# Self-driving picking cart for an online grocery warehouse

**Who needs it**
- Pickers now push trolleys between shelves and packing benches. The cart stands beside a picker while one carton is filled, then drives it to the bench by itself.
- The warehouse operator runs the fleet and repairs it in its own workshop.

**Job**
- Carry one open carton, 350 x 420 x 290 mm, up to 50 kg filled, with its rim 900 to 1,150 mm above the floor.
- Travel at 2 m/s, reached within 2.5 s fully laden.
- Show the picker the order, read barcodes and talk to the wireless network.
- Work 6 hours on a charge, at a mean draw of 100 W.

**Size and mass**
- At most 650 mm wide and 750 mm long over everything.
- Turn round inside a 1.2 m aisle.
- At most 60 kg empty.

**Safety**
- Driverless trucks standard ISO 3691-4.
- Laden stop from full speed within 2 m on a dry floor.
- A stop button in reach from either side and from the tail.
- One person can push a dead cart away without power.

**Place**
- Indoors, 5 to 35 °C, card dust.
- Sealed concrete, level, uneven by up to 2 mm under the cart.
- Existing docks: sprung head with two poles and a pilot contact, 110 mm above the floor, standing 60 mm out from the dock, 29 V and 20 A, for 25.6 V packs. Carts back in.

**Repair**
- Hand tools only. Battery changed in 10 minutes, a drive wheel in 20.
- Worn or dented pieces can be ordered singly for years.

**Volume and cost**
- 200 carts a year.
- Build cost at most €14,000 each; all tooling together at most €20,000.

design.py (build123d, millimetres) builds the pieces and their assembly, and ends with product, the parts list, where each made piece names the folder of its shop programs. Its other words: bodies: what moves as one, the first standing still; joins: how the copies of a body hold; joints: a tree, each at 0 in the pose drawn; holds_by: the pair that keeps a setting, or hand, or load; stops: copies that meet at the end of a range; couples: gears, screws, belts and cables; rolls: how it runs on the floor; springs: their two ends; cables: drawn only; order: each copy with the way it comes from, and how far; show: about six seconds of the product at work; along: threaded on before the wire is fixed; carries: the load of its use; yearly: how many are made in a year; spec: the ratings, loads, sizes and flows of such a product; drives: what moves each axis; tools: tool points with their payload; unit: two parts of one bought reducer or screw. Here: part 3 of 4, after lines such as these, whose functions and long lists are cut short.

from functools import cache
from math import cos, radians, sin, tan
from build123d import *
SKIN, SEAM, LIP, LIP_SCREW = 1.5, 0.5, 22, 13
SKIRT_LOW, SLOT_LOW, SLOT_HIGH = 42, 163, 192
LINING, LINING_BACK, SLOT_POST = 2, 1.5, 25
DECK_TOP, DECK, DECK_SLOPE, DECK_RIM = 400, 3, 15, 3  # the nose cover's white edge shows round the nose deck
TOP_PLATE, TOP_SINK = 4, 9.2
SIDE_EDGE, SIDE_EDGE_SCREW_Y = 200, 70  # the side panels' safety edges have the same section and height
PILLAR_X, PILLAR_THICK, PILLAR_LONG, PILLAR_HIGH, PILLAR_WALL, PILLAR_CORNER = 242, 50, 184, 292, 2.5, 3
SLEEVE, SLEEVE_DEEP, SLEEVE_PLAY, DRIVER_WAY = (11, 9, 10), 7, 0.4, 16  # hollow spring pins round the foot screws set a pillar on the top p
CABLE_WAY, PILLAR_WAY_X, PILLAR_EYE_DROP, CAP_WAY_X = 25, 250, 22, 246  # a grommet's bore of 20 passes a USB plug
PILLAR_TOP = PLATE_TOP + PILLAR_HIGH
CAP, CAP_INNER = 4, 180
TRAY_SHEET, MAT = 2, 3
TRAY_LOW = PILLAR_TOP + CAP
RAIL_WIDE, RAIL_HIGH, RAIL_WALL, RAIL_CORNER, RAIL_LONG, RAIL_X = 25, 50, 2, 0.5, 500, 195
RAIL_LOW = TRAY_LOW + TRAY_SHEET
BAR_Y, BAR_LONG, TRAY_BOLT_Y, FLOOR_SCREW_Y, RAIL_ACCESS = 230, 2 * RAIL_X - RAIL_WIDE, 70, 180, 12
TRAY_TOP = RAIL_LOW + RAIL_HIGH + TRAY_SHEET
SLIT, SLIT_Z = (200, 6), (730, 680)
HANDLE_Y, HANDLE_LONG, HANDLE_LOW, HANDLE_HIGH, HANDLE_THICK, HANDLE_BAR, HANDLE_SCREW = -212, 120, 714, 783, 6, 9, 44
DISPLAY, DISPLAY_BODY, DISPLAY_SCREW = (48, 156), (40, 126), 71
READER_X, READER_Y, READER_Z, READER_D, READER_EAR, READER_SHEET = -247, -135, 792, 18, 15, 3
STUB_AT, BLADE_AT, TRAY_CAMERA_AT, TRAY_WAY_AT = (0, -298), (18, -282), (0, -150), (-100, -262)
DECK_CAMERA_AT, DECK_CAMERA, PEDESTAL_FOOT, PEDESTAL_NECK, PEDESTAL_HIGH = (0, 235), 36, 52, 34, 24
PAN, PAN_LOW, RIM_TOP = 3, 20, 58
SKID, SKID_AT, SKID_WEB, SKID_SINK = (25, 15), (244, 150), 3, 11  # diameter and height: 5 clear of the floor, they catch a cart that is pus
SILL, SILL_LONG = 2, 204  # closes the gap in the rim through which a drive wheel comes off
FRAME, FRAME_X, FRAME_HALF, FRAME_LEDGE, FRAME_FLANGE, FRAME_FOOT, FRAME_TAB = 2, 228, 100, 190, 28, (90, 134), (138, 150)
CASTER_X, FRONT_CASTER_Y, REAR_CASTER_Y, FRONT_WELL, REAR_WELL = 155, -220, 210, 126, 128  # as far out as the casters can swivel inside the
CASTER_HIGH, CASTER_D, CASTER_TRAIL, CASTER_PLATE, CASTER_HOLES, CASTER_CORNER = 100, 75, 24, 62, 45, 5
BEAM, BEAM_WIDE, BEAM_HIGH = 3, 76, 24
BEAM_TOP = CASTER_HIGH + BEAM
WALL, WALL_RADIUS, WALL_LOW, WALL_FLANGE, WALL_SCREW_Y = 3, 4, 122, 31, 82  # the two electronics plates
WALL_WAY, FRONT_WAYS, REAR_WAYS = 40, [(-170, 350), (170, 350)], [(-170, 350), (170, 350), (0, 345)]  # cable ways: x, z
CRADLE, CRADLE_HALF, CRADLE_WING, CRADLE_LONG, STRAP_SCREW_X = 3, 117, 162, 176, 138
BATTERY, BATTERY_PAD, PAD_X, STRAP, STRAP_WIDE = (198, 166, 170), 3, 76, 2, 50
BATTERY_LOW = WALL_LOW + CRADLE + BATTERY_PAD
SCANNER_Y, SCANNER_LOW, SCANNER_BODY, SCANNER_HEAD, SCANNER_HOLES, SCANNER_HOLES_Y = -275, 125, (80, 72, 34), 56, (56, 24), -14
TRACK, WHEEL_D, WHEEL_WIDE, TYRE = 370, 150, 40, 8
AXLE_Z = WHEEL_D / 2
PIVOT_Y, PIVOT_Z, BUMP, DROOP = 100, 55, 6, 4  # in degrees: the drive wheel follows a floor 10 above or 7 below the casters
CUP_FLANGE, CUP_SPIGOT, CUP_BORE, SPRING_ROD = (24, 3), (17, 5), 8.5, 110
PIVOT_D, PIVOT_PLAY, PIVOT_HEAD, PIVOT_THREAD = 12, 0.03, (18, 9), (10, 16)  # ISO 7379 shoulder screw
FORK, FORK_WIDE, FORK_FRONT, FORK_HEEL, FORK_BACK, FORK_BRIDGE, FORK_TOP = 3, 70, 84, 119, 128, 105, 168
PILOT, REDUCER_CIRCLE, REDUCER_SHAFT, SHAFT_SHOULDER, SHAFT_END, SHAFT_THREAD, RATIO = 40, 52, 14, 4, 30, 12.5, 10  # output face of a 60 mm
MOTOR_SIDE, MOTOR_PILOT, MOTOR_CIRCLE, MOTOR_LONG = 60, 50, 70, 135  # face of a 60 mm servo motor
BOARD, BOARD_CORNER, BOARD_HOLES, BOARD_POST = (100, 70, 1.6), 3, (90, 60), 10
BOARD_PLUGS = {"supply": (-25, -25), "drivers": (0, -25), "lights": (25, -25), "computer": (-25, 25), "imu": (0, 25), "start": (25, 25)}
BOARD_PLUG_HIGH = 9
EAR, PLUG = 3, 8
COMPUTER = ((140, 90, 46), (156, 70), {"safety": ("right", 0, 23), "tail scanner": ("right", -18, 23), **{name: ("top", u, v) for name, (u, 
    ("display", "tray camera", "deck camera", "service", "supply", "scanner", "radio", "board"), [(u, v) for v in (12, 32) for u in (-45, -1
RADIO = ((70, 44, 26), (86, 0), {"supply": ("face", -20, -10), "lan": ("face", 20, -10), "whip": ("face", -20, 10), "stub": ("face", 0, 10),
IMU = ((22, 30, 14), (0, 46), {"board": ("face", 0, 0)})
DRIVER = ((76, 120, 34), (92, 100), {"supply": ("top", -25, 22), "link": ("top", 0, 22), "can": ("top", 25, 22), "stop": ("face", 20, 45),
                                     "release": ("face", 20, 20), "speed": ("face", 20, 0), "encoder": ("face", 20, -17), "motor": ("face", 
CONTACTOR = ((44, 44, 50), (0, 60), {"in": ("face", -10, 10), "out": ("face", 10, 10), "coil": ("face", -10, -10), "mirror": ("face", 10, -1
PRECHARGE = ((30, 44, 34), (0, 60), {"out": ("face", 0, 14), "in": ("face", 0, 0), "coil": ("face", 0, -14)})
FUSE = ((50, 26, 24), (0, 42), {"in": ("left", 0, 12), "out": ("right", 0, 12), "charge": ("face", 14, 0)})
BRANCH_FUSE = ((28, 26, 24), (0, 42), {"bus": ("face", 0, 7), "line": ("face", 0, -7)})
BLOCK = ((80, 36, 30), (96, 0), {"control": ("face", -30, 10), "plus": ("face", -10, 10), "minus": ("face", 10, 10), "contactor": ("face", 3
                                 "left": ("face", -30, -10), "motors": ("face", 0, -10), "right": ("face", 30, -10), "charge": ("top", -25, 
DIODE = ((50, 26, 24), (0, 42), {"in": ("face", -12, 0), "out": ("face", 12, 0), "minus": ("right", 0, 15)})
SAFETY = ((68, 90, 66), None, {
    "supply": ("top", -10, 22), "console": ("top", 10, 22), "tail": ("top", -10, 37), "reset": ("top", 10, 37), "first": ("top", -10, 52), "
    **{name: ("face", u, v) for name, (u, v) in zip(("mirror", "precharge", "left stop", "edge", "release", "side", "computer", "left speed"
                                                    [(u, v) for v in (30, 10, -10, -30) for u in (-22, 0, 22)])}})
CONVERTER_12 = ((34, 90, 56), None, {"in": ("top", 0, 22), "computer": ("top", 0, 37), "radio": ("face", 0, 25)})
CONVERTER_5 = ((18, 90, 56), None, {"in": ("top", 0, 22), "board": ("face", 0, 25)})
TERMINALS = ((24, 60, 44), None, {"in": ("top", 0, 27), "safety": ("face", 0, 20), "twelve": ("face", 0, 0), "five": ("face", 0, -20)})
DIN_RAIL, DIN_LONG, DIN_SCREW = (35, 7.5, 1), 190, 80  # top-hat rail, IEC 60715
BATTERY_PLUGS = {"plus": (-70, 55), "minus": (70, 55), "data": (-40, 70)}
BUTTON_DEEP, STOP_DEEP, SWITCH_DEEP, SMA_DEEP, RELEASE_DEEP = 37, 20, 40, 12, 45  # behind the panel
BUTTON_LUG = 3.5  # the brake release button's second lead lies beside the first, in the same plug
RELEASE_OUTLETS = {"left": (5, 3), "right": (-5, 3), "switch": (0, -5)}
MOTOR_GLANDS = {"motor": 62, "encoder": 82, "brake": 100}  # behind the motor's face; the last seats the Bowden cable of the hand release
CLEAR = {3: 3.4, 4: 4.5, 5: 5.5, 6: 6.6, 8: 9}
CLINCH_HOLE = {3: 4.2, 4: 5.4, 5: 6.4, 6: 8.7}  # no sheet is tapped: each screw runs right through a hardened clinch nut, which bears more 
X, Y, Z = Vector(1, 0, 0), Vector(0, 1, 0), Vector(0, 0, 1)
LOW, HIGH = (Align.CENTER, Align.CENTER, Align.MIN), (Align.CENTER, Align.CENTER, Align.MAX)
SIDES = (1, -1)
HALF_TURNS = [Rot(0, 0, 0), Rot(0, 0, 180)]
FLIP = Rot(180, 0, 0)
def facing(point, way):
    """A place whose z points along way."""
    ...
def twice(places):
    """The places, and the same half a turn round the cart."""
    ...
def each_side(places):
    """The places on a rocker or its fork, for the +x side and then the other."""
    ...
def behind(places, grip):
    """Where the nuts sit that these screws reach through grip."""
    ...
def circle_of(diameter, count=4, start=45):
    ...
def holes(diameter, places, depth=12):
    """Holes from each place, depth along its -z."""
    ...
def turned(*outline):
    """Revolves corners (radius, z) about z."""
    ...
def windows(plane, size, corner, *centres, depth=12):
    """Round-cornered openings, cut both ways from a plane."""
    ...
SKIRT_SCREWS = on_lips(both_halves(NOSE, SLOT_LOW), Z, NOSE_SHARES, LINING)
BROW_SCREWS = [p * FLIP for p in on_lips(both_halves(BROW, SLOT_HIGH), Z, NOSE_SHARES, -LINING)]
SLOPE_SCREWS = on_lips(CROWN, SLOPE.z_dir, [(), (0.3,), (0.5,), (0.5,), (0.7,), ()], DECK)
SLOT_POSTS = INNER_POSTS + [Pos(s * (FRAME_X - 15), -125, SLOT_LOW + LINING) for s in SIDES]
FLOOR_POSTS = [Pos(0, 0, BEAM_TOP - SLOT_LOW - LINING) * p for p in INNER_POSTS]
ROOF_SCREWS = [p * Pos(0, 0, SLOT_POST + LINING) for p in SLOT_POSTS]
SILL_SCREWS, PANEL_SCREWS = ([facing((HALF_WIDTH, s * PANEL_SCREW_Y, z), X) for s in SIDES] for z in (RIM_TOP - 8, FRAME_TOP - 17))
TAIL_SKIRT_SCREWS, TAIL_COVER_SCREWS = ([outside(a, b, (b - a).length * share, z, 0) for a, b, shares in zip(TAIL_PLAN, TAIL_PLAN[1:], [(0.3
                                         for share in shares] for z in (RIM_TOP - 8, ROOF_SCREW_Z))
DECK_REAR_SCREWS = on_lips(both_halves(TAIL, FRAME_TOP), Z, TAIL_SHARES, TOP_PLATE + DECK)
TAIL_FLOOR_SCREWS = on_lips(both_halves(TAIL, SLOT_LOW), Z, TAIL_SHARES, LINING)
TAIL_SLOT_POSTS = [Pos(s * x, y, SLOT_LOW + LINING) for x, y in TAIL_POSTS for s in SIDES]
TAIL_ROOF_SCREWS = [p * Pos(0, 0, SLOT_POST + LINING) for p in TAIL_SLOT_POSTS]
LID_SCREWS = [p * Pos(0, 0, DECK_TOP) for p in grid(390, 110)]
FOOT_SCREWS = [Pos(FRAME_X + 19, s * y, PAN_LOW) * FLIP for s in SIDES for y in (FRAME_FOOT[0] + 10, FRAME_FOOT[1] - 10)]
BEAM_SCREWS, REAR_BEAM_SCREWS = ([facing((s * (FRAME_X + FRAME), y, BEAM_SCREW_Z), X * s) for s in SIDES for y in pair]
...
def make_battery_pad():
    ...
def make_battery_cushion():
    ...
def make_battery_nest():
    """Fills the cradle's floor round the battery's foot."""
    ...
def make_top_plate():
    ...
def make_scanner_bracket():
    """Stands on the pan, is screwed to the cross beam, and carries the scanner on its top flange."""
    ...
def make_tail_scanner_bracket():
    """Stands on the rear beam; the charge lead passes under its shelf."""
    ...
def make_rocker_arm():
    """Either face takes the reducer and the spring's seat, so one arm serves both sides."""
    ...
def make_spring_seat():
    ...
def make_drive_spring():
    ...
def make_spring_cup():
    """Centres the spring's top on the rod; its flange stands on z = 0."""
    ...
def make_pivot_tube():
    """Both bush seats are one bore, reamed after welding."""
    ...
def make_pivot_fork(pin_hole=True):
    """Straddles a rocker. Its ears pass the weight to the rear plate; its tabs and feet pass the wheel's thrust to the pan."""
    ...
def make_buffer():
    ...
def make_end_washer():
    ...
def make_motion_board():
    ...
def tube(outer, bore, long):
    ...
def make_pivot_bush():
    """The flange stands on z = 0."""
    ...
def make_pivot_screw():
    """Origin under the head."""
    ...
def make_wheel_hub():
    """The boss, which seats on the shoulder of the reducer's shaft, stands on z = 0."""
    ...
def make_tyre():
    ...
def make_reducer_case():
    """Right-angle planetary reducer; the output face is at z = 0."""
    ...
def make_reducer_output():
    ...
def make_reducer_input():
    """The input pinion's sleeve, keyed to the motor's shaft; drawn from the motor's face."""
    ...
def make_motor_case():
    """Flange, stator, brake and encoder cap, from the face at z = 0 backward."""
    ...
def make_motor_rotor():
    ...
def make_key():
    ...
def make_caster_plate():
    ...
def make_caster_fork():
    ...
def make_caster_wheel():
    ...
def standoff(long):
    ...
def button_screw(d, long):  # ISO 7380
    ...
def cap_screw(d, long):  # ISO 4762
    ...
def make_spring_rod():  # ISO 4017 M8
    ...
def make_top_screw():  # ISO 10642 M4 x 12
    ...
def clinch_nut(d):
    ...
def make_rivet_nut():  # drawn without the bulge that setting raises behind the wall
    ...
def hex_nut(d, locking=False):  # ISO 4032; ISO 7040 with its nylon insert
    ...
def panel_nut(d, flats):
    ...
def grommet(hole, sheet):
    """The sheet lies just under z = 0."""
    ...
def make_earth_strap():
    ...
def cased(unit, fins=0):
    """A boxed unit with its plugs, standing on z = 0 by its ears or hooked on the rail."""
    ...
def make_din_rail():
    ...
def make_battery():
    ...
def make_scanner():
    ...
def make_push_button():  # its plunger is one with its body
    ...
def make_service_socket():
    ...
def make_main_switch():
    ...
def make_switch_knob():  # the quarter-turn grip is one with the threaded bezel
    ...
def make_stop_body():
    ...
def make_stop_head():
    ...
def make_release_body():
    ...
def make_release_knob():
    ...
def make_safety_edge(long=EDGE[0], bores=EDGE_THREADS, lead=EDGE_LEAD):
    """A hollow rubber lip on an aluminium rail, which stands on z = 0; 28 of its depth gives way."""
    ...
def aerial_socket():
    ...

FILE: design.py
def make_whip_aerial():
    with BuildPart() as aerial:
        aerial_socket()
        turned((0, 0), (5, 0), (5, 18), (3.2, 24), (2.5, 99), (1.5, 101), (0, 101))
    return aerial.part


def make_stub_aerial():
    with BuildPart() as aerial:
        aerial_socket()
        turned((0, 0), (5, 0), (5, 50), (3.5, 52), (0, 52))
    return aerial.part


def make_blade_aerial():
    with BuildPart() as aerial:
        aerial_socket()
        with BuildSketch():
            SlotOverall(18, 9)
        extrude(amount=92)
        fillet(aerial.edges().group_by(Axis.Z)[-1], 2.5)
    return aerial.part


def make_deck_camera():
    with BuildPart() as camera:
        with BuildSketch():
            RectangleRounded(DECK_CAMERA, DECK_CAMERA, 6)
        extrude(amount=26)
        fillet(camera.edges().group_by(Axis.Z)[-1], 4)
        with Locations(facing((0, DECK_CAMERA / 2, 13), Y)):
            Cylinder(7, 6, align=LOW)
        holes(3, [p * FLIP for p in PEDESTAL_HOLES], 10)
    return camera.part


def make_tray_camera():
    with BuildPart() as camera:
        with BuildSketch(Plane.YZ):
            Polygon((-14, 0), (-14, -11), (-6, -22), (14, -22), (14, 0), align=None)
        extrude(amount=18, both=True)
        with Locations(*[facing((s * 9, -10, -16.5), (0, -11, -8)) for s in SIDES]):
            Cylinder(4, 2, align=LOW)
        holes(3, [Pos(s * 11, 0) for s in SIDES], 7)
    return camera.part


def make_display():
    with BuildPart() as display:
        with BuildSketch():
            RectangleRounded(*DISPLAY, 5)
        extrude(amount=2)
        Box(DISPLAY_BODY[0] - 4, DISPLAY_BODY[1] - 6, 2.6, align=LOW)
        with BuildSketch():
            RectangleRounded(*DISPLAY_BODY, 2)
        extrude(amount=-12)
        holes(CLEAR[3], [Pos(0, s * DISPLAY_SCREW, 2) for s in SIDES])
    return display.part


def make_reader():
    r = READER_D / 2
    with BuildPart() as reader:
        turned((0, -12), (r, -12), (r, 0), (r + 3, 0), (r + 4, 22), (r + 2, 24), (r - 1, 24), (r - 1, 18), (0, 18))
    return reader.part


def make_light_bar():
    with BuildPart() as bar:
        Box(SLIT[0] + 10, SLIT[1] + 4, 6, align=HIGH)
        with BuildSketch():
            RectangleRounded(SLIT[0] - 0.6, SLIT[1] - 0.6, 1)
        extrude(amount=TRAY_SHEET - 0.5)
    return bar.part


def make_charge_block():
    with BuildPart() as block:
        with BuildSketch():
            RectangleRounded(124, 40, 5)
        extrude(amount=3)
        with BuildSketch():
            RectangleRounded(70, 24, 3)
        extrude(amount=-14)
        holes(CLEAR[4], [Pos(s * 54, 0, 3) for s in SIDES])
        windows(Plane.XY.offset(3), (34, 24), 3, (24, 0), (-24, 0), depth=2)
        holes(8, [Pos(0, 0, 3)], 2)
    return block.part


def make_charge_pad():
    with BuildPart() as pad:
        with BuildSketch():
            RectangleRounded(34, 24, 3)
        extrude(amount=2, both=True)
    return pad.part


def make_pilot_contact():
    with BuildPart() as pad:
        Cylinder(4, 3, align=LOW)
    return pad.part


def cable_clip(wide, high):
    """Its eye is wide by high; it hangs under z = 0."""
    with BuildPart() as clip:
        Box(16, wide + 9, 2, align=HIGH)
        Box(6, wide + 3, high + 4.5, align=HIGH)
        with Locations((0, 0, -3)):
            Box(6, wide, high, align=HIGH, mode=Mode.SUBTRACT)
    return clip.part


def make_tube_plug():
    with BuildPart() as plug:
        with BuildSketch():
            RectangleRounded(RAIL_WIDE, RAIL_HIGH, 2)
        extrude(amount=3)
        Box(RAIL_WIDE - 2 * RAIL_WALL, RAIL_HIGH - 2 * RAIL_WALL, 10, align=HIGH)
        Box(RAIL_WIDE - 4 * RAIL_WALL, RAIL_HIGH - 4 * RAIL_WALL, 10, align=HIGH, mode=Mode.SUBTRACT)
    return plug.part


# ================================================================ Assembly

def half_of(places, way):
    return [p for p in places if p.position.dot(way) > 0]


SIDE_FRAMES, PILLAR_COPIES, CAPS = ("Side frame-1", "Right side frame-1"), ("Pillar-1", "Console pillar-1"), ("Cap plate-1", "Console cap-1")

CLINCHES = {  # thread: {sheet: places}
    3: {"Nose cover-1": behind(SLOPE_SCREWS, DECK + SKIN), "Console-1": behind(DISPLAY_SCREWS, 2 + SKIN)},
    4: {
        "Bottom pan-1": behind(twice(SILL_SCREWS), SKIN + SILL + PAN) + behind(TAIL_SKIRT_SCREWS, SKIN + PAN),
        **{frame: behind(half_of(twice(PANEL_SCREWS), X * s), SKIN + FRAME) + behind(half_of(SLOT_POSTS[2:] + TAIL_SLOT_POSTS[2:], X * s), LINING + FRAME)
           for frame, s in zip(SIDE_FRAMES, SIDES)},
        "Cross beam-1": behind(STAY_SCREWS, WALL + BEAM) + behind(FLOOR_POSTS, BEAM),
        "Rear beam-1": behind(TAIL_STAY_SCREWS, FRAME + BEAM),
        "Front plate-1": behind(TOP_SCREWS, TOP_PLATE + WALL) + behind(FRONT_UNIT_SCREWS, EAR + WALL) + behind(DIN_SCREWS, DIN_RAIL[2] + WALL),
        "Rear plate-1": behind(half_of(twice(TOP_SCREWS), Y), TOP_PLATE + WALL) + behind(REAR_UNIT_SCREWS, EAR + WALL),
        "Top plate-1": behind(LID_SCREWS, DECK + TOP_PLATE),
        "Skirt-1": behind(SKIRT_SCREWS, LINING + SKIN),
        "Nose cover-1": behind(BROW_SCREWS, LINING + SKIN),
        "Tail skirt-1": behind(TAIL_FLOOR_SCREWS, LINING + SKIN) + behind(CHARGER_SCREWS, 3 + SKIN),
        "Tail slot floor-1": behind(TAIL_SLOT_POSTS[:2], LINING),
        "Tail slot roof-1": behind(TAIL_COVER_SCREWS, SKIN + LINING),
        "Tail cover-1": behind(DECK_REAR_SCREWS, DECK + TOP_PLATE + SKIN),
        "Console cap-1": behind(CONSOLE_SCREWS, SKIN + CAP),
        "Console back-1": behind(HOOD_SCREWS, 2 * SKIN),
        "Tray pan-1": (behind(FRONT_FASCIA_SCREWS + BACK_FASCIA_SCREWS, 2 * TRAY_SHEET) + behind(READER_SCREWS, READER_SHEET + TRAY_SHEET)
                       + behind(HANDLE_SCREWS, HANDLE_THICK + TRAY_SHEET)),
    },
    5: {
        "Bottom pan-1": behind([STRAP_EARTH], 2 + PAN) + behind(SKID_SCREWS, SKID_WEB + PAN),
        **{frame: behind(half_of(twice(FOOT_SCREWS), X * s), PAN + FRAME) for frame, s in zip(SIDE_FRAMES, SIDES)},
        **{f"Pivot fork-{k}": behind(half_of(each_side(FORK_FOOT_SCREWS), X * s), PAN + FORK) for k, s in enumerate(SIDES, 1)},
        "Cross beam-1": behind(BEAM_SCREWS, FRAME + BEAM),
        "Rear beam-1": behind(REAR_BEAM_SCREWS, FRAME + BEAM),
        "Scanner bracket-1": behind(STAY_FOOT_SCREWS, PAN + WALL),
        "Front plate-1": behind(half_of(twice(WALL_SCREWS), -Y), FRAME + WALL),
        "Rear plate-1": behind(half_of(twice(WALL_SCREWS), Y), FRAME + WALL) + behind(each_side(FORK_SCREWS), FORK + WALL),
        "Battery cradle-1": behind(twice(CRADLE_SCREWS), WALL + CRADLE) + behind(twice(STRAP_SCREWS), STRAP + CRADLE),
    },
    6: {
        "Cross beam-1": behind(CASTER_SCREWS[:8], 3 + BEAM),
        "Rear beam-1": behind(CASTER_SCREWS[8:], 3 + BEAM),
        **{cap: behind(half_of(twice(TRAY_BOLTS), X * s), RAIL_WALL + TRAY_SHEET + CAP) for cap, s in zip(CAPS, SIDES)},
    },
}
RIVET_NUTS = {tube: [turn * p * Pos(0, 0, -deep * TRAY_SHEET) for places, deep in screws for p in places] for tube, turn, screws in (
    *((f"Tray rail-{k}", turn, ((SIDE_STOP_SCREWS, 2), (FLOOR_SCREWS, 1))) for k, turn in zip((1, 2), HALF_TURNS)),
    *((f"Tray bar-{k}", turn, ((END_STOP_SCREWS, 2),)) for k, turn in zip((1, 2), HALF_TURNS)))}
BUTTON_NUTS = behind(BUTTONS + [SERVICE, RELEASE], TOP_PLATE) + behind([CONSOLE_STOP], SKIN) + behind([TAIL_STOP], TRAY_SHEET) + behind([SIDE_STOP], PILLAR_WALL)
AERIAL_NUTS = behind([WHIP], TOP_PLATE) + behind([STUB, BLADE], TRAY_SHEET)
DRIVE_SCREWS = {name: [at * p for at in units for p in places] for name, units, places in (
    ("Motor screw, thread lock", MOTORS, MOTOR_SCREWS), ("Reducer screw, thread lock", REDUCER_CASES, REDUCER_SCREWS))}
SCREWS = {
    "Tray bolt": twice(TRAY_BOLTS),
    "Pillar screw, thread lock": twice(PILLAR_FOOT_SCREWS),
    "Cap screw, thread lock": twice(CAP_SCREWS),
    "Wheel screw, thread lock": twice([END_SCREW]),
    "Caster screw, thread lock": CASTER_SCREWS,
    "Frame screw, thread lock": (twice(FOOT_SCREWS + WALL_SCREWS + CRADLE_SCREWS + STRAP_SCREWS) + each_side(FORK_SCREWS + FORK_FOOT_SCREWS)
                                 + BEAM_SCREWS + REAR_BEAM_SCREWS + STAY_FOOT_SCREWS + [STRAP_EARTH] + SKID_SCREWS),
    "Top plate screw": twice(TOP_SCREWS),
    "Unit screw": FRONT_UNIT_SCREWS + DIN_SCREWS + REAR_UNIT_SCREWS + SCANNER_SCREWS + CONSOLE_SCREWS + CHARGER_SCREWS + EDGE_SCREWS + STAY_SCREWS + TAIL_SCANNER_SCREWS + TAIL_STAY_SCREWS + twice(SIDE_EDGE_SCREWS),
    "Carton stop screw": twice(SIDE_STOP_SCREWS + END_STOP_SCREWS),
    "Tray floor screw": twice(FLOOR_SCREWS),
    "Black cover screw": SKIRT_SCREWS + BROW_SCREWS + ROOF_SCREWS + twice(PANEL_SCREWS) + TAIL_FLOOR_SCREWS + TAIL_ROOF_SCREWS,
    "Bright cover screw": TAIL_SKIRT_SCREWS + TAIL_COVER_SCREWS + FRONT_FASCIA_SCREWS + BACK_FASCIA_SCREWS + READER_SCREWS + HOOD_SCREWS,
    "Sill screw": twice(SILL_SCREWS),
    "Deck screw": DECK_REAR_SCREWS,
    "Lid screw": LID_SCREWS,
    "Handle screw": HANDLE_SCREWS,
    "Nose deck screw": SLOPE_SCREWS,
    "Small screw": BOARD_SCREWS + DISPLAY_SCREWS + TRAY_CAMERA_SCREWS,
    "Pedestal screw": PEDESTAL_SCREWS,
}


def copies(piece, places):
    return [place * piece for place in places]


if __name__ == "__main__":
    assembly = Compound(children=[
        Location() * make_bottom_pan(),  # Bottom pan-1
        Location() * make_side_frame(),  # Side frame-1
        Location() * make_right_side_frame(),  # Right side frame-1
        Location() * make_cross_beam(),  # Cross beam-1
        Location() * make_rear_beam(),  # Rear beam-1
        Location() * make_front_plate(),  # Front plate-1
        HALF_TURNS[1] * make_rear_plate(),  # Rear plate-1
        Location() * make_battery_cradle(),  # Battery cradle-1
        Location() * make_battery_strap(),  # Battery strap-1
        *copies(make_battery_pad(), BATTERY_PADS),  # Battery pad
        *copies(make_battery_cushion(), CUSHIONS),  # Battery cushion
        Pos(0, 0, BATTERY_LOW - BATTERY_PAD) * make_battery_nest(),  # Battery nest-1
        Location() * make_top_plate(),  # Top plate-1
        Location() * make_scanner_bracket(),  # Scanner bracket-1
        Location() * make_tail_scanner_bracket(),  # Tail scanner bracket-1
        Pos(0, STRAP_EARTH.position.Y) * make_earth_strap(),  # Antistatic strap-1
        *copies(make_skid(), SKIDS),  # Skid

        *copies(make_pivot_fork(), each_side([Location()])),  # Pivot fork
        *copies(make_rocker_arm(), each_side([CENTRED])),  # Rocker arm
        *copies(make_pivot_tube(), each_side([PIVOT])),  # Pivot tube
        *copies(make_spring_seat(), SEATS),  # Spring seat
        *copies(make_drive_spring(), SPRINGS),  # Drive spring
        *copies(make_spring_cup(), CUPS),  # Spring cup
        *copies(make_spring_rod(), SPRING_RODS),  # Spring rod
        *copies(hex_nut(8), ROD_NUTS),  # Rod nut, thread lock
        *copies(hex_nut(8, locking=True), CUP_NUTS),  # Preload nut
        *copies(make_pivot_bush(), BUSHES),  # Pivot bush
        *copies(make_pivot_screw(), PIVOT_SCREWS),  # Pivot screw
        *copies(tube(20, 10.5, 2), behind(PIVOT_SCREWS, FORK_WIDE)),  # Pivot washer
        *copies(hex_nut(10, locking=True), behind(PIVOT_SCREWS, FORK_WIDE + 2)),  # Pivot nut
        *copies(make_buffer(), BUFFERS),  # Buffer
        *copies(make_reducer_case(), REDUCER_CASES),  # Reducer case
        *copies(make_reducer_output(), twice([REDUCER])),  # Reducer output
        *copies(make_reducer_input(), MOTORS),  # Reducer input
        *copies(make_motor_case(), MOTORS),  # Motor case
        *copies(make_motor_rotor(), MOTORS),  # Motor rotor
        *copies(make_key(), twice([REDUCER * DRIVE_KEY_AT])),  # Reducer key
        *copies(make_key(), [motor * DRIVE_KEY_AT for motor in MOTORS]),  # Motor key
        *copies(make_wheel_hub(), twice([HUB])),  # Wheel hub
        *copies(make_tyre(), twice([TREAD])),  # Tyre
        *copies(make_end_washer(), twice([WASHER])),  # End washer
        *copies(make_caster_plate(), CASTERS),  # Caster plate
        *copies(make_caster_fork(), CASTERS),  # Caster fork
        *copies(make_caster_wheel(), [c * facing((0, CASTER_TRAIL, CASTER_D / 2), X) for c in CASTERS]),  # Caster wheel

        Location() * make_skirt(),  # Skirt-1
        Location() * make_slot_floor(),  # Slot floor-1
        Location() * make_slot_roof(),  # Slot roof-1
        Location() * make_nose_cover(),  # Nose cover-1
        Location() * make_nose_deck(),  # Nose deck-1
        Location() * make_battery_lid(),  # Battery lid-1
        Location() * make_deck(),  # Deck-1
        *copies(make_sill(), HALF_TURNS),  # Sill
        *copies(make_side_panel(), HALF_TURNS),  # Side panel
        Location() * make_tail_skirt(),  # Tail skirt-1
        Location() * make_tail_slot_floor(),  # Tail slot floor-1
        Location() * make_tail_slot_roof(),  # Tail slot roof-1
        Location() * make_tail_cover(),  # Tail cover-1
        *copies(standoff(SLOT_POST), SLOT_POSTS + TAIL_SLOT_POSTS),  # Slot post
        *copies(standoff(SLOT_LOW - BEAM_TOP), FLOOR_POSTS),  # Floor post

        PILLAR_AT * make_pillar(),  # Pillar-1
        HALF_TURNS[1] * PILLAR_AT * make_console_pillar(),  # Console pillar-1
        *copies(tube(*SLEEVE), twice([p * Pos(0, 0, SLEEVE_DEEP - SLEEVE[2]) for p in PILLARS])),  # Pillar spring pin
        Location() * make_cap_plate(),  # Cap plate-1
        HALF_TURNS[1] * make_console_cap(),  # Console cap-1
        Location() * make_tray_floor(),  # Tray floor-1
        *copies(make_tray_rail(), twice([Pos(RAIL_X, 0, RAIL_LOW)])),  # Tray rail
        *copies(make_tray_bar(), [Pos(0, y, RAIL_LOW) * Rot(0, 0, 90) for y in (-BAR_Y, BAR_Y, 0)]),  # Tray bar
        Location() * make_tray_pan(),  # Tray pan-1
        Location() * make_fascia(),  # Fascia-1
        Location() * make_back_fascia(),  # Back fascia-1
        *copies(make_carton_stop(), twice(STOPS)),  # Carton stop
        Pos(0, 0, TRAY_TOP) * make_mat(),  # Tray mat-1
        *copies(make_handle(), HANDLES),  # Handle
        Location() * make_console(),  # Console-1
        Location() * make_console_back(),  # Console back-1
        Location() * make_reader_bracket(),  # Reader bracket-1
        PEDESTAL * make_pedestal(),  # Camera pedestal-1
        Pos(0, 0, TRAY_TOP + MAT) * make_carton(),  # Carton-1

        BATTERY_AT * make_battery(),  # Battery-1
        FUSE_AT * cased(FUSE),  # Fuse holder-1
        CONTROL_FUSE_AT * cased(BRANCH_FUSE),  # Control fuse-1
        CHARGE_FUSE_AT * cased(BRANCH_FUSE),  # Charge fuse-1
        DIODE_AT * cased(DIODE),  # Charge diode-1
        PRECHARGE_AT * cased(PRECHARGE),  # Precharge relay-1
        BLOCK_AT * cased(BLOCK),  # Distribution block-1
        *copies(cased(CONTACTOR), CONTACTORS_AT),  # Contactor
        *copies(cased(DRIVER, fins=5), DRIVERS_AT),  # Servo driver
        COMPUTER_AT * cased(COMPUTER, fins=16),  # Computer-1
        RADIO_AT * cased(RADIO),  # Radio-1
        IMU_AT * cased(IMU),  # Inertial sensor-1
        BOARD_AT * make_motion_board(),  # Motion board-1
        DIN_AT * make_din_rail(),  # Mounting rail-1
        SAFETY_AT * cased(SAFETY),  # Safety controller-1
        TERMINALS_AT * cased(TERMINALS),  # Fused terminals-1
        CONVERTER_12_AT * cased(CONVERTER_12),  # Computer converter-1
        CONVERTER_5_AT * cased(CONVERTER_5),  # Logic converter-1
        *copies(make_scanner(), [SCANNER, TAIL_SCANNER]),  # Laser scanner
        MAIN_SWITCH * make_main_switch(),  # Main switch-1
        MAIN_SWITCH * make_switch_knob(),  # Main switch knob-1
        *copies(make_push_button(), BUTTONS),  # Push button
        SERVICE * make_service_socket(),  # Service socket-1
        *copies(make_stop_body(), STOP_BUTTONS.values()),  # Stop button
        *copies(make_stop_head(), STOP_BUTTONS.values()),  # Stop button head
        EDGE_AT * make_safety_edge(),  # Safety edge-1
        *copies(make_safety_edge(SIDE_EDGE, SIDE_EDGE_THREADS, SIDE_EDGE_LEAD), twice([SIDE_EDGE_AT])),  # Side edge
        RELEASE * make_release_body(),  # Brake release-1
        RELEASE * make_release_knob(),  # Brake release knob-1
        WHIP * make_whip_aerial(),  # Whip aerial-1
        STUB * make_stub_aerial(),  # Stub aerial-1
        BLADE * make_blade_aerial(),  # Blade aerial-1
        PEDESTAL * Pos(0, 0, PEDESTAL_HIGH) * make_deck_camera(),  # Deck camera-1
        TRAY_CAMERA * make_tray_camera(),  # Tray camera-1
        DISPLAY_AT * make_display(),  # Display-1
        READER * make_reader(),  # Barcode reader-1
        *copies(make_light_bar(), LIGHTS),  # Light bar
        CHARGER * make_charge_block(),  # Charge block-1
        *copies(make_charge_pad(), [CHARGER * Pos(s * 24, 0, 3) for s in SIDES]),  # Charge pad
        CHARGER * Pos(0, 0, 1) * make_pilot_contact(),  # Pilot contact-1
        *copies(grommet(WALL_WAY, WALL), WALL_GROMMETS),  # Plate grommet
        PILLAR_EYE * grommet(CABLE_WAY, PILLAR_WALL),  # Pillar grommet-1
        *copies(grommet(CABLE_WAY, FRAME), twice([PILLAR_FOOT_WAY])),  # Frame grommet
        CAP_WAY * grommet(CABLE_WAY, CAP),  # Cap grommet-1
        Pos(*TRAY_WAY_AT, RAIL_LOW) * grommet(CABLE_WAY, TRAY_SHEET),  # Tray grommet-1
        READER_GROMMET * grommet(CABLE_WAY, SKIN),  # Console grommet-1
        *copies(cable_clip(15, 5.5), LOOM_CLIPS + KEEL_CLIPS),  # Cable clip
        *copies(make_tube_plug(), RAIL_ENDS),  # Tube plug

        *copies(clinch_nut(3), sum(CLINCHES[3].values(), [])),  # Clinch nut M3
        *copies(clinch_nut(4), sum(CLINCHES[4].values(), [])),  # Clinch nut M4
        *copies(clinch_nut(5), sum(CLINCHES[5].values(), [])),  # Clinch nut M5
        *copies(clinch_nut(6), sum(CLINCHES[6].values(), [])),  # Clinch nut M6
        *copies(make_rivet_nut(), sum(RIVET_NUTS.values(), [])),  # Rivet nut
        *copies(tube(CLINCH_HOLE[3], 3, BOARD_POST), BOARD_POSTS),  # Board standoff
        *copies(panel_nut(22, 26), BUTTON_NUTS),  # Button nut
        *copies(panel_nut(6, 8), AERIAL_NUTS),  # Aerial nut
        *copies(panel_nut(READER_D, 22), behind([READER], READER_SHEET)),  # Reader nut
        *copies(cap_screw(6, 25), SCREWS["Tray bolt"]),  # Tray bolt
        *copies(cap_screw(8, 30), SCREWS["Pillar screw, thread lock"]),  # Pillar screw, thread lock
        *copies(button_screw(8, 20), SCREWS["Cap screw, thread lock"]),  # Cap screw, thread lock
        *copies(cap_screw(5, 16), DRIVE_SCREWS["Motor screw, thread lock"]),  # Motor screw, thread lock
        *copies(cap_screw(5, 16), DRIVE_SCREWS["Reducer screw, thread lock"]),  # Reducer screw, thread lock
        *copies(cap_screw(5, 12), SCREWS["Wheel screw, thread lock"]),  # Wheel screw, thread lock
        *copies(button_screw(6, 12), SCREWS["Caster screw, thread lock"]),  # Caster screw, thread lock
        *copies(button_screw(5, 8), SCREWS["Frame screw, thread lock"]),  # Frame screw, thread lock
        *copies(make_top_screw(), SCREWS["Top plate screw"]),  # Top plate screw
        *copies(button_screw(4, 8), SCREWS["Unit screw"]),  # Unit screw
        *copies(button_screw(4, 8), SCREWS["Black cover screw"]),  # Black cover screw
        *copies(button_screw(4, 8), SCREWS["Bright cover screw"]),  # Bright cover screw
        *copies(button_screw(4, 10), SCREWS["Sill screw"]),  # Sill screw
        *copies(button_screw(4, 10), SCREWS["Lid screw"]),  # Lid screw
        *copies(button_screw(4, 12), SCREWS["Deck screw"]),  # Deck screw
        *copies(button_screw(4, 12), SCREWS["Handle screw"]),  # Handle screw
        *copies(button_screw(4, 12), SCREWS["Carton stop screw"]),  # Carton stop screw
        *copies(button_screw(4, 12), SCREWS["Tray floor screw"]),  # Tray floor screw
        *copies(button_screw(3, 8), SCREWS["Nose deck screw"]),  # Nose deck screw
        *copies(button_screw(3, 6), SCREWS["Small screw"]),  # Small screw
        *copies(cap_screw(3, 35), SCREWS["Pedestal screw"]),  # Pedestal screw
    ])


# ================================================================ Cables

BEND, BOWDEN_BEND = 3.5, 8  # bend radius, in diameters
LOOM_Z, LOOM_TURN = TRAY_LOW - 5.8, 150  # the tray's cables run side by side through the clips, and turn for the pillar's eye
KEEL_Z = WALL_LOW - 5.75


def xyz(v):
    return [round(c, 4) for c in v]


def z_of(place):
    return Plane(place).z_dir


def back(place, deep, x=0, y=0):
    """The plug on the back of a fitting."""
    return place * Pos(x, y, -deep) * FLIP


def plugs(label, place, unit):
    return {f"{label} {name}": place * plug_place(unit, name) for name in unit[2]}

PLUGS = {
    **plugs("computer", COMPUTER_AT, COMPUTER), **plugs("radio", RADIO_AT, RADIO), **plugs("imu", IMU_AT, IMU), **plugs("safety", SAFETY_AT, SAFETY),
    **plugs("terminals", TERMINALS_AT, TERMINALS), **plugs("12 V", CONVERTER_12_AT, CONVERTER_12), **plugs("5 V", CONVERTER_5_AT, CONVERTER_5),
    **plugs("fuse", FUSE_AT, FUSE), **plugs("diode", DIODE_AT, DIODE), **plugs("block", BLOCK_AT, BLOCK), **plugs("precharge", PRECHARGE_AT, PRECHARGE),
    **plugs("control fuse", CONTROL_FUSE_AT, BRANCH_FUSE), **plugs("charge fuse", CHARGE_FUSE_AT, BRANCH_FUSE),
    **plugs("left driver", DRIVERS_AT[0], DRIVER), **plugs("right driver", DRIVERS_AT[1], DRIVER),
    **plugs("first contactor", CONTACTORS_AT[0], CONTACTOR), **plugs("second contactor", CONTACTORS_AT[1], CONTACTOR),
    **{f"board {name}": BOARD_AT * Pos(x, y, BOARD[2] + BOARD_PLUG_HIGH) for name, (x, y) in BOARD_PLUGS.items()},
    **{f"battery {name}": BATTERY_AT * Pos(x, y, BATTERY[2] + 2 * PLUG) for name, (x, y) in BATTERY_PLUGS.items()},
    **{f"{hand} {name}": motor * facing((0, MOTOR_SIDE / 2 + PLUG, -deep), Y) for hand, motor in zip(("left", "right"), MOTORS) for name, deep in MOTOR_GLANDS.items()},
    **{f"{label} {name}": at * facing((s * (SCANNER_BODY[0] / 2 + PLUG), 0, 15), X * s)
       for label, at in (("scanner", SCANNER), ("tail scanner", TAIL_SCANNER)) for name, s in zip(("safety", "data"), SIDES)},
    **{f"switch {name}": back(MAIN_SWITCH, TOP_PLATE + SWITCH_DEEP + PLUG, 10 * s) for name, s in zip(("out", "in"), SIDES)},
    **{name: back(place, BUTTON_DEEP) for name, place in zip(("reset button", "start button", "release button", "service socket"), BUTTONS + [SERVICE])},
    "release button lug": back(BUTTONS[2], BUTTON_DEEP, y=BUTTON_LUG),
    **{name: back(place, SMA_DEEP) for name, place in (("whip", WHIP), ("stub", STUB), ("blade", BLADE))},
    **{name: back(place, STOP_DEEP) for name, place in STOP_BUTTONS.items()},
    **{f"hand release {name}": back(RELEASE, RELEASE_DEEP, *outlet) for name, outlet in RELEASE_OUTLETS.items()},
    "charge block": back(CHARGER, 14), "edge": EDGE_AT * EDGE_LEAD * Pos(0, 0, PLUG),
    "deck camera": back(PEDESTAL, -PEDESTAL_HIGH), "tray camera": TRAY_CAMERA * facing((18, 0, -9), X),
    "display": back(DISPLAY_AT, 12, y=14), "display reader": back(DISPLAY_AT, 12, y=-35), "reader": back(READER, 12),
    "lower light in": back(LIGHTS[1], 6, -72), "lower light out": back(LIGHTS[1], 6, TRAY_WAY_AT[0]), "upper light": back(LIGHTS[0], 6, TRAY_WAY_AT[0]),
}
PLUGS |= {f"{name} lug": PLUGS[name] * Pos(4.5, 0) for name in ("second contactor in", "second contactor out", "second contactor mirror")}  # a second lead on the same terminal
PLUGS |= {f"{hand} edge": turn * SIDE_EDGE_AT * SIDE_EDGE_LEAD * Pos(0, 0, PLUG) for hand, turn in zip(("left", "right"), HALF_TURNS)}
PLUGS |= {f"safety {hand} edge": PLUGS["safety edge"] * Pos(4.5 * s, 0) for hand, s in zip(("left", "right"), SIDES)}  # all three edges share one plug


def cable(d, colour, start, lead_out, corners, lead_in, end, body="chassis", bend=BEND):
    """Straight out of one plug, round the corners, and straight into the other. body carries the first plug and the first bend."""
    start, end = PLUGS[start], PLUGS[end]
    chain = [start.position, start.position + z_of(start) * lead_out, *map(Vector, corners), end.position + z_of(end) * lead_in, end.position]
    chain = [chain[0], *(b for a, b in zip(chain, chain[1:]) if (b - a).length > 1)]
    points = [(body, chain[0], z_of(start))]
    for k, (a, b, c) in enumerate(zip(chain, chain[1:], chain[2:])):
        u, v = (b - a).normalized(), (c - b).normalized()
        reach = bend * d * tan(radians(u.get_angle(v) / 2))
        for point, way in ((b - u * reach, u), (b + v * reach, v)):
            if min((point - points[-1][1]).length, (point - chain[-1]).length) > 1:
                points.append(("chassis" if k else body, point, way))
    points.append(("chassis", chain[-1], -z_of(end)))
    return {"d": d, "finish": f"{colour} rubber", "through": [[on, xyz(point), xyz(way)] for on, point, way in points]}


def to_pillar(lane, x):
    """Under the tray, into the pillar's eye, and down at x."""
    eye = PILLAR_TOP - PILLAR_EYE_DROP
    return [(LOOM_TURN - lane, lane, eye), (x, lane, eye)]


def through_clips(lane, start):
    return [(start - lane, LOOM_Y + lane, LOOM_Z), (LOOM_TURN - lane, LOOM_Y + lane, LOOM_Z)]


def out_of_tray(lane, z):
    """Across the inside of the tray at z, and down through its grommet."""
    x, y = TRAY_WAY_AT
    return [(x - 2 * lane, y + 2, z), (x - 2 * lane, y + 2, TRAY_LOW - 20), *through_clips(lane, x)]


def along_keel(side):
    """From that side of the tail scanner, forward under the battery's cradle, and up behind the front scanner."""
    lane = -3.5 * side
    return [(70 * side, 188, 140 - 4 * side), (lane, 188, 140 - 4 * side), (lane, 140, KEEL_Z), (lane, -126, KEEL_Z), (lane, -126, 221 + 6 * side)]


CABLES = [
    # Drives
    cable(7, "black", "left motor", 27, [(80, 170, 150), (80, 170, 201)], 25, "left driver motor", "left rocker"),
    cable(5, "green", "left encoder", 20, [(95, 163, 145), (95, 163, 218)], 18, "left driver encoder", "left rocker"),
    cable(7, "black", "right motor", 27, [(-80, 170, 150), (-80, 170, 201)], 25, "right driver motor", "right rocker"),
    cable(5, "green", "right encoder", 20, [(-95, 163, 145), (-95, 163, 218)], 18, "right driver encoder", "right rocker"),
    cable(5, "black", "left brake", 94, [(50, 220, 255), (-130, 230, 268)], 62, "hand release left", "left rocker", BOWDEN_BEND),
    cable(5, "black", "right brake", 104, [(-105, 190, 255)], 82, "hand release right", "right rocker", BOWDEN_BEND),
    # Power
    cable(5, "red", "battery plus", 21, [(-5, 55, 335)], 37, "fuse in"),
    cable(5, "red", "fuse out", 22, [(-130, 115, 385), (125, 115, 385), (125, 115, 325)], 20, "switch in"),
    cable(5, "red", "switch out", 30, [(40, 145, 315), (40, 185, 315)], 44, "block plus"),
    cable(5, "black", "battery minus", 21, [(5, 55, 335), (5, 140, 335), (-10, 165, 335)], 24, "block minus"),
    cable(5, "red", "block contactor", 44, [], 24, "first contactor in"),
    cable(5, "red", "first contactor out", 34, [], 34, "second contactor in"),
    cable(5, "red", "second contactor out", 24, [(20, 185, 265)], 24, "block motors"),
    cable(2.5, "red", "second contactor in lug", 15, [], 31, "precharge in"),
    cable(2.5, "red", "second contactor out lug", 10, [], 26, "precharge out"),
    cable(7, "black", "block left", 34, [(55, 175, 330), (175, 175, 330)], 27, "left driver supply"),
    cable(7, "black", "block right", 29, [(-100, 170, 265), (-100, 170, 330)], 27, "right driver supply"),
    cable(7, "black", "charge block", 26, [(90, 252, 112), (90, 180, 140), (90, 180, 280)], 35, "diode in"),
    cable(4.5, "red", "diode out", 25, [(0, 160, 310), (-60, 160, 300)], 25, "charge fuse line"),
    cable(4.5, "red", "charge fuse bus", 17, [], 17, "fuse charge"),
    cable(4.5, "black", "diode minus", 17, [], 24, "block charge"),
    cable(4, "black", "block control", 15, [], 21, "control fuse bus"),
    cable(4, "black", "control fuse line", 20, [(110, 155, 300), (164, 155, 338), (164, -130, 338)], 32, "terminals in"),
    cable(4, "black", "terminals safety", 15, [(115, -170, 315), (130, -125, 315)], 17, "safety supply"),
    cable(4, "black", "terminals twelve", 20, [(105, -175, 325), (105, -125, 325)], 27, "12 V in"),
    cable(4, "black", "terminals five", 15, [(80, -165, 305)], 22, "5 V in"),
    cable(4, "black", "12 V computer", 17, [(75, -170, 315), (-125, -170, 315)], 17, "computer supply"),
    cable(3, "black", "12 V radio", 18, [(-105, -185, 270)], 48, "radio supply"),
    cable(3, "black", "5 V board", 18, [(15, -185, 290)], 64, "board supply"),
    # Stop circuit
    cable(3.5, "yellow", "console stop", 22, [(-235, 0, 730), (-245, -3, 660), (-245, -5, 385), (-255, -135, 355), (-155, -135, 380), (-45, -120, 380)], 12, "safety console"),
    cable(3.5, "yellow", "tail stop", 12, [(-110, 275, 705), (-210, 260, 725), (-220, -20, 705), (-251, 0, 695), (-255, 0, 380), (-255, -95, 355), (20, -205, 330)], 17, "safety tail"),
    cable(3.5, "yellow", "side stop", 17, [(260, 0, 360), (245, -165, 235)], 28, "safety side"),
    cable(3, "yellow", "edge", 19, [(80, 265, 90), (80, 265, 135), (99, 180, 150), (99, 180, 290), (182, 200, 350), (182, -210, 350)], 33, "safety edge"),
    *[cable(3, "yellow", f"{hand} edge", 17, [(250 * s, 0, 212), (245 * s, -165, 212), (200 * s, -245, 245)], 85, f"safety {hand} edge") for hand, s in zip(("left", "right"), SIDES)],
    cable(3, "yellow", "hand release switch", 12, [(95, 200, 355), (182, 180, 346), (182, -195, 346)], 73, "safety release"),
    cable(3, "yellow", "reset button", 20, [(-40, 110, 365), (170, 110, 365), (170, -130, 365), (160, -155, 330)], 12, "safety reset"),
    cable(3, "yellow", "safety first", 52, [(155, 145, 350)], 14, "first contactor coil"),
    cable(3, "yellow", "safety second", 22, [(190, -120, 350), (170, -60, 362), (160, 200, 344), (100, 200, 240)], 20, "second contactor coil"),
    cable(3, "yellow", "safety precharge", 18, [(158, -195, 356), (158, 205, 356), (100, 205, 230)], 38, "precharge coil"),
    cable(3, "yellow", "safety mirror", 13, [(158, -185, 350), (158, 185, 350), (110, 200, 200)], 29, "second contactor mirror"),
    cable(3, "yellow", "second contactor mirror lug", 30, [], 30, "first contactor mirror"),
    cable(4, "yellow", "safety left stop", 18, [(170, -195, 344), (170, 160, 344)], 15, "left driver stop"),
    cable(4, "yellow", "safety right stop", 39, [(-181, -216, 215), (-181, -160, 343), (-181, 163, 343)], 18, "right driver stop"),
    cable(4, "yellow", "safety left speed", 28, [(165, -205, 235), (175, -175, 292), (176, -150, 340), (175, 180, 341)], 15, "left driver speed"),
    cable(4, "yellow", "safety right speed", 48, [(176, -235, 350), (175, 45, 350), (181, 210, 341)], 75, "right driver speed"),
    cable(5, "yellow", "scanner safety", 22, [(70, -225, 140), (20, -200, 140), (20, -200, 215)], 23, "safety scanner"),
    cable(5, "yellow", "tail scanner safety", 22, [*along_keel(-1), (3.5, -210, 215)], 33, "safety tail scanner"),
    # Signals
    cable(5, "grey", "left driver link", 42, [(70, 125, 345), (70, 125, 385)], 82, "right driver link"),
    cable(4, "grey", "board drivers", 24, [(130, -145, 320), (165, -130, 344), (165, 145, 344)], 27, "left driver can"),
    cable(4, "grey", "battery data", 41, [(-175, 70, 355)], 52, "right driver can"),
    cable(3, "grey", "release button", 90, [(60, 165, 255)], 15, "left driver release"),
    cable(3, "grey", "release button lug", 12, [(-15, 175, 348), (-140, 175, 348), (-140, 175, 255)], 30, "right driver release"),
    cable(3, "grey", "start button", 20, [(20, 110, 340), (35, 110, 362), (164, 112, 362), (164, -140, 362), (150, -140, 370)], 19, "board start"),
    cable(3, "grey", "imu board", 15, [(50, -140, 350)], 19, "board imu"),
    cable(4, "grey", "computer board", 37, [(-70, -170, 370)], 49, "board computer"),
    cable(4, "blue", "safety computer", 18, [(-15, -195, 235)], 22, "computer safety"),
    cable(5, "blue", "scanner data", 22, [(-70, -225, 140), (-20, -175, 140), (-20, -175, 320), (-130, -175, 320)], 22, "computer scanner"),
    cable(5, "blue", "tail scanner data", 22, along_keel(1), 33.5, "computer tail scanner"),
    cable(4, "blue", "computer radio", 27, [(-100, -155, 345)], 18, "radio lan"),
    cable(4, "blue", "service socket", 20, [(-165, 145, 340), (-165, -105, 340), (-165, -130, 315), (-85, -130, 315)], 17, "computer service"),
    cable(4, "black", "deck camera", 76, [(-165, 235, 345), (-165, -110, 345), (-165, -135, 320), (-120, -135, 320)], 22, "computer deck camera"),
    cable(2.5, "black", "whip", 23, [(176, 115, 362), (176, -115, 362), (176, -130, 380), (-70, -130, 380), (-90, -150, 380)], 13, "radio whip"),
    # Up the pillars
    cable(4, "black", "display", 30, [(-245, 3, 690), (-250, 5, 360), (-250, -115, 360)], 62, "computer display"),
    cable(4, "black", "tray camera", 127.5, [*to_pillar(4.5, 250), (250, 5, 365), (250, -95, 365), (250, -115, 385)], 87, "computer tray camera"),
    cable(3, "black", "lower light in", 40, [*through_clips(-5, -77), *to_pillar(-5, 250), (250, -5, 370), (250, -85, 370), (195, -140, 370), (195, -140, 320)], 19, "board lights"),
    cable(2.5, "black", "stub", 25, [*out_of_tray(-2, 710), *to_pillar(-2, 245), (245, 0, 365), (245, -170, 365)], 33, "radio stub"),
    cable(2.5, "black", "blade", 17, [*out_of_tray(1, 718), *to_pillar(1, 255), (255, 0, 375), (255, -155, 375), (245, -165, 375), (235, -165, 365)], 28, "radio blade"),
    cable(3, "black", "lower light out", 40, [], 40, "upper light"),
    cable(3, "black", "reader", 8, [(-212, -80, 780)], 13, "display reader"),
]


# ================================================================ Product

PLACES = {  # the fasteners, in the order of their copies
    **{f"Clinch nut M{d}": sum(sheets.values(), []) for d, sheets in CLINCHES.items()},
    "Rivet nut": sum(RIVET_NUTS.values(), []), "Board standoff": BOARD_POSTS, "Button nut": BUTTON_NUTS, "Aerial nut": AERIAL_NUTS, **DRIVE_SCREWS, **SCREWS,
}
PITCH = {3: 0.5, 4: 0.7, 5: 0.8, 6: 1, 8: 1.25, 10: 1.5}
WHITE, BLACK, GREY = "#eeeeea paint", "#161718 paint", "#3c3e3e paint"
STEEL, SHEET = "mild steel S235", "aluminium 5052-H32"
HANDS = ("left", "right")  # the cart's own left is +x


def made(name, material, finish, **more):
    return {name: {"folder": name.lower().replace(" ", "_"), "material": material, "finish": finish, **more}}


def bought(name, finish, grams, material=None, **more):
    return {"bought": name, "finish": finish, "grams": grams, **({"material": material} if material else {}), **more}


def threads(d, places, depth, male=False, pitch=None):
    return [{"male": male, "d": d, "pitch": pitch or PITCH[d], "from": xyz(p.position), "to": xyz(p.position - z_of(p) * depth)} for p in places]


def some(name, *numbers):
    return [f"{name}-{k}" for k in numbers]


def at_places(name, places):
    """The copies of a fastener that stand at these places."""
    return [f"{name}-{1 + min(range(len(PLACES[name])), key=lambda k: (PLACES[name][k].position - p.position).length)}" for p in places]


def put(names, way=None, travel=40):
    step = {"put": [names] if isinstance(names, str) else list(names)}
    return step if way is None else {**step, "from": xyz(Vector(way).normalized()), "travel": travel}


def steer(names, *moves):
    """A step of several straight moves, listed from the place outward."""
    return {"put": [names] if isinstance(names, str) else list(names), "path": [xyz(move) for move in moves]}


def drive_in(name, places, travel=14):
    """One step for each way that these fasteners go in."""
    ways = {}
    for copy, place in zip(at_places(name, places), places):
        ways.setdefault(tuple(xyz(z_of(place))), []).append(copy)
    return [put(names, way, travel) for way, names in ways.items()]


def group(name, *steps):
    return {"group": name, "steps": list(steps)}


def clinched(sheet, k=1):
    """The sheet with its nuts pressed in. The sheet shop presses them before coating, and masks their threads"""
    return [put(f"{sheet}-{k}"), *[step for d, nuts in CLINCHES.items() for step in drive_in(f"Clinch nut M{d}", nuts.get(f"{sheet}-{k}", []), 5)]]


def drive_unit(k):
    """Builds one rocker on the bench, with its fork and drive."""
    s, turn = SIDES[k - 1], HALF_TURNS[k - 1]
    out = X * s
    own = lambda name: drive_in(f"{name}, thread lock", DRIVE_SCREWS[f"{name}, thread lock"][4 * k - 4:4 * k], 30)
    return group(
        f"drive {k}", group(f"rocker {k}", put(f"Rocker arm-{k}"), put(f"Pivot tube-{k}", X), put(f"Spring seat-{k}", -out, 15)), put(f"@rocker {k}"),
        put(f"Pivot bush-{2 * k - 1}", X, 20), put(f"Pivot bush-{2 * k}", -X, 20),
        group(f"fork {k}", *clinched("Pivot fork", k)), put(f"@fork {k}", Z, 120),
        put(f"Pivot screw-{k}", out, 95), put(f"Pivot washer-{k}", -out, 20), put(f"Pivot nut-{k}", -out, 20),
        group(f"reducer {k}", put([f"Reducer case-{k}", f"Reducer output-{k}", f"Reducer input-{k}"]), put(f"Reducer key-{k}", Y * s, 30),
              group(f"motor {k}", put([f"Motor case-{k}", f"Motor rotor-{k}"]), put(f"Motor key-{k}", X)), put(f"@motor {k}", -z_of(MOTORS[k - 1])), *own("Motor screw")),
        put(f"@reducer {k}", -out), *own("Reducer screw"),
        put([f"Wheel hub-{k}", f"Tyre-{k}"], out, 50), put(f"End washer-{k}", out), *drive_in("Wheel screw, thread lock", [turn * END_SCREW]))


def caster(k):
    return [put([f"Caster {part}-{k}" for part in ("plate", "fork", "wheel")], -Z, 110), *drive_in("Caster screw, thread lock", CASTER_SCREWS[4 * k - 4:4 * k], 110)]


def drive_bodies(k, hand):
    four = range(4 * k - 3, 4 * k + 1)
    return {
        f"{hand} rocker": [*(f"{n}-{k}" for n in ("Rocker arm", "Pivot tube", "Spring seat", "Reducer case", "Motor case")), *some("Pivot bush", 2 * k - 1, 2 * k),
                           *(c for n in DRIVE_SCREWS for c in some(n, *four))],
        f"{hand} wheel": [f"{n}-{k}" for n in ("Reducer output", "Reducer key", "Wheel hub", "Tyre", "End washer", "Wheel screw, thread lock")],
        f"{hand} rotor": [f"Motor rotor-{k}", f"Motor key-{k}", f"Reducer input-{k}"],
    }


def drive_joints(k, hand):
    s = SIDES[k - 1]
    return [
        {"name": f"{hand} suspension", "type": "hinge", "on": "chassis", "moves": f"{hand} rocker", "at": [s * CASTER_X, PIVOT_Y, PIVOT_Z], "axis": [-1, 0, 0], "range": [-DROOP, BUMP], "holds_by": "load"},
        {"name": f"{hand} wheel", "type": "hinge", "on": f"{hand} rocker", "moves": f"{hand} wheel", "at": [s * TRACK / 2, 0, AXLE_Z], "axis": [1, 0, 0]},
        {"name": f"{hand} rotor", "type": "hinge", "on": f"{hand} rocker", "moves": f"{hand} rotor", "at": xyz(MOTORS[k - 1].position), "axis": xyz(-z_of(MOTORS[k - 1]))},
    ]


def caster_joints(k, place):
    x, y, _ = place.position
    return [{"name": f"swivel {k}", "type": "hinge", "on": "chassis", "moves": f"caster fork {k}", "at": [x, y, 90], "axis": [0, 0, 1]},
            {"name": f"caster wheel {k}", "type": "hinge", "on": f"caster fork {k}", "moves": f"caster wheel {k}", "at": [x, y + CASTER_TRAIL, CASTER_D / 2], "axis": [1, 0, 0]}]


MOTOR_NAME = "brushless servo motor 60 mm, 24 V 200 W, 0.64 N m at 3000 rpm, with Hall sensors, 2500-line encoder and 0.64 N m spring-applied brake with hand release, IP54"
REDUCER_NAME = "right-angle planetary reducer 60 mm, 10:1, greased, with lip seal, output bearings for 900 N radial"
WHEEL_NAME = "drive wheel 150 x 40, polyurethane cast on aluminium, bore 14 H7 with keyway, 250 kg"
CASTER_NAME = "swivel plate caster 75 mm, polyurethane tyre, ball races, 70 kg"
STOP_NAME = "emergency stop button 22 mm, two channels, latching, 24 V 3 A"
SWITCH_NAME = "rotary main switch 48 V 63 A"
CHARGER_NAME = "docking charge contact block, 2 poles and pilot, 29 V 20 A"
RELEASE_NAME = "pull knob 22 mm for two Bowden cables, twist to lock, with monitoring switch 24 V"
CONTACTS = [*some("Charge pad", 1, 2), "Pilot contact-1"]
UP = [Location()]
PANEL_THREAD = threads(22, UP, 12, True, 1)
SMA_THREAD = threads(6, UP, 12, True, 0.75)

product = {
    "name": "Warehouse order-picking cart robot",
    "yearly": 200,
    "pieces": {
        **made("Bottom pan", STEEL, BLACK), **made("Side frame", STEEL, BLACK), **made("Right side frame", STEEL, BLACK), **made("Cross beam", STEEL, BLACK),
        **made("Rear beam", STEEL, BLACK), **made("Tail scanner bracket", STEEL, BLACK),
        **made("Battery cradle", STEEL, BLACK), **made("Battery strap", STEEL, BLACK), **made("Battery pad", "rubber EPDM", "black rubber"),
        **made("Skid", "PA6", "black plastic"), **made("Battery cushion", "foam", "black rubber"), **made("Battery nest", "foam", "black rubber"), **made("Sill", STEEL, BLACK),
        **made("Front plate", SHEET, BLACK), **made("Rear plate", SHEET, BLACK), **made("Top plate", SHEET, BLACK), **made("Scanner bracket", SHEET, BLACK),
        **made("Pivot fork", STEEL, BLACK), **made("Rocker arm", STEEL, BLACK), **made("Pivot tube", STEEL, BLACK), **made("Spring seat", STEEL, BLACK),
        **made("Drive spring", "spring steel", "blackened steel"), **made("Spring cup", "free-cutting steel 11SMnPb30", "blackened steel"),
        **made("Buffer", "rubber NBR", "black rubber"), **made("End washer", "free-cutting steel 11SMnPb30", "blackened steel"),
        **made("Skirt", SHEET, WHITE), **made("Nose cover", SHEET, WHITE), **made("Tail cover", SHEET, WHITE), **made("Side panel", SHEET, GREY),
        **made("Tail skirt", SHEET, WHITE), **made("Tail slot floor", SHEET, BLACK), **made("Tail slot roof", SHEET, BLACK),
        **made("Slot floor", SHEET, BLACK), **made("Slot roof", SHEET, BLACK), **made("Nose deck", "acrylic", "#1d2020 plastic"), **made("Deck", "acrylic", "#1d2020 plastic"),
        **made("Pillar", "aluminium 6063-T6", "#1e1f1e paint"), **made("Console pillar", "aluminium 6063-T6", "#1e1f1e paint"),
        **made("Cap plate", SHEET, BLACK), **made("Console cap", SHEET, BLACK), **made("Battery lid", "acrylic", "#1d2020 plastic"),
        **made("Tray floor", SHEET, WHITE), **made("Tray rail", "aluminium 6063-T6", "aluminium"), **made("Tray bar", "aluminium 6063-T6", "aluminium"),
        **made("Tray pan", SHEET, BLACK), **made("Fascia", SHEET, WHITE), **made("Back fascia", SHEET, WHITE), **made("Carton stop", SHEET, BLACK),
        **made("Tray mat", "rubber NBR", "black rubber"), **made("Handle", SHEET, WHITE), **made("Console", SHEET, WHITE), **made("Console back", SHEET, WHITE),
        **made("Reader bracket", SHEET, "#c9cbc4 paint"), **made("Camera pedestal", "PA12", BLACK), **made("Motion board", "FR4", "green plastic"),

        "Carton": bought("corrugated carton 350 x 420 x 290", "#a5744a paint", 450, "card", prop=True),
        "Motor case": bought(MOTOR_NAME, BLACK, 1200), "Motor rotor": bought(MOTOR_NAME, "steel", 300),
        "Reducer case": bought(REDUCER_NAME, "aluminium", 1100, threads=threads(5, circle_of(REDUCER_CIRCLE), 13) + threads(5, [MOTOR_FACE * p * FLIP for p in circle_of(MOTOR_CIRCLE)], 14)),
        "Reducer output": bought(REDUCER_NAME, "steel", 200, threads=threads(5, [Pos(0, 0, SHAFT_END)], SHAFT_THREAD)), "Reducer input": bought(REDUCER_NAME, "steel", 150),
        "Wheel hub": bought(WHEEL_NAME, "aluminium", 435), "Tyre": bought(WHEEL_NAME, "#2b2b2b plastic", 170),
        **{name: bought("parallel key DIN 6885 A 5 x 5 x 20", "steel", 4, "steel C45") for name in ("Reducer key", "Motor key")},
        "Pivot bush": bought("flanged dry bush ISO 3547 12 x 14 x 12, PTFE on steel", "bronze", 5, STEEL),
        "Pivot screw": bought("shoulder screw ISO 7379 12 x 70, M10, hardened and ground", "blackened steel", 88, "alloy steel 42CrMo4", threads=threads(10, [Pos(0, 0, -FORK_WIDE)], PIVOT_THREAD[1], True)),
        "Pivot washer": {"bought": "ISO7089 M10"}, "Pivot nut": {"bought": "ISO7040 M10"},
        "Spring rod": {"bought": f"ISO4017 M8x{SPRING_ROD}"}, "Rod nut, thread lock": {"bought": "ISO4032 M8"}, "Preload nut": {"bought": "ISO7040 M8"},
        "Pillar spring pin": bought("light slotted spring pin DIN 7346 11 x 10", "blackened steel", 2, "spring steel"),
        "Caster plate": bought(CASTER_NAME, "zinc steel", 140), "Caster fork": bought(CASTER_NAME, "zinc steel", 170), "Caster wheel": bought(CASTER_NAME, "#3a3a3a plastic", 140),
        "Antistatic strap": bought("antistatic strap, conductive rubber, 20 x 2", "black rubber", 4, "rubber"),
        "Slot post": bought("hexagon standoff M4 x 25, male and female", "blackened steel", 7, STEEL, threads=threads(4, UP, 8, True) + threads(4, [Pos(0, 0, SLOT_POST)], 10)),
        "Floor post": bought("hexagon standoff M4 x 60, male and female", "blackened steel", 19, STEEL, threads=threads(4, UP, 8, True) + threads(4, [Pos(0, 0, SLOT_LOW - BEAM_TOP)], 10)),

        "Battery": bought("lithium iron phosphate battery 25.6 V 30 Ah with protection circuit, thermistor and CAN fuel gauge, 60 A, booted terminals and carrying strap", "#27466e plastic", 7000),
        "Fuse holder": bought("fuse holder with 40 A 58 V fuse", "black plastic", 60),
        "Control fuse": bought("fuse holder with 7.5 A 58 V fuse", "black plastic", 25), "Charge fuse": bought("fuse holder with 25 A 58 V fuse", "black plastic", 25),
        "Precharge relay": bought("precharge relay 24 V 10 A with 10 ohm 50 W resistor", "black plastic", 70),
        "Charge diode": bought("ideal diode module 40 V 30 A, four terminals", "black plastic", 50),
        "Distribution block": bought("distribution block, 3 poles, 100 A", "grey plastic", 130),
        "Contactor": bought("DC contactor 50 A with mirror contact, coil 24 V 2 W with suppressor", "black plastic", 140),
        "Servo driver": bought("servo driver 24 V, 15 A, 35 A peak, CAN, with safe torque off, encoder output and brake output", "#44484c paint", 320),
        "Computer": bought("fanless industrial computer 12 V 25 W", "aluminium", 750),
        "Radio": bought("wireless LAN client 12 V 4 W, three aerial sockets", "#44484c paint", 130),
        "Inertial sensor": bought("nine-axis inertial sensor 5 V 0.3 W, RS-232", "#b3261e paint", 25),
        "Mounting rail": bought("top-hat rail 35 x 7.5 x 190", "zinc steel", 65, STEEL),
        "Safety controller": bought("safety controller 24 V 5 W with two-axis speed monitor, a two-channel torque-off output for each axis and Ethernet, rail clip", "#e3c21c plastic", 380),
        "Fused terminals": bought("fused terminal block 24 V 5 A, rail clip", "grey plastic", 60),
        "Computer converter": bought("DC converter 24 V to 12 V 60 W, rail clip", "grey plastic", 200),
        "Logic converter": bought("DC converter 24 V to 5 V 15 W, rail clip", "grey plastic", 80),
        "Laser scanner": bought("safety laser scanner 270 degrees, 3 m protective field, switched field sets, 24 V 4 W", "black plastic", 600, threads=threads(4, SCANNER_THREADS, 8)),
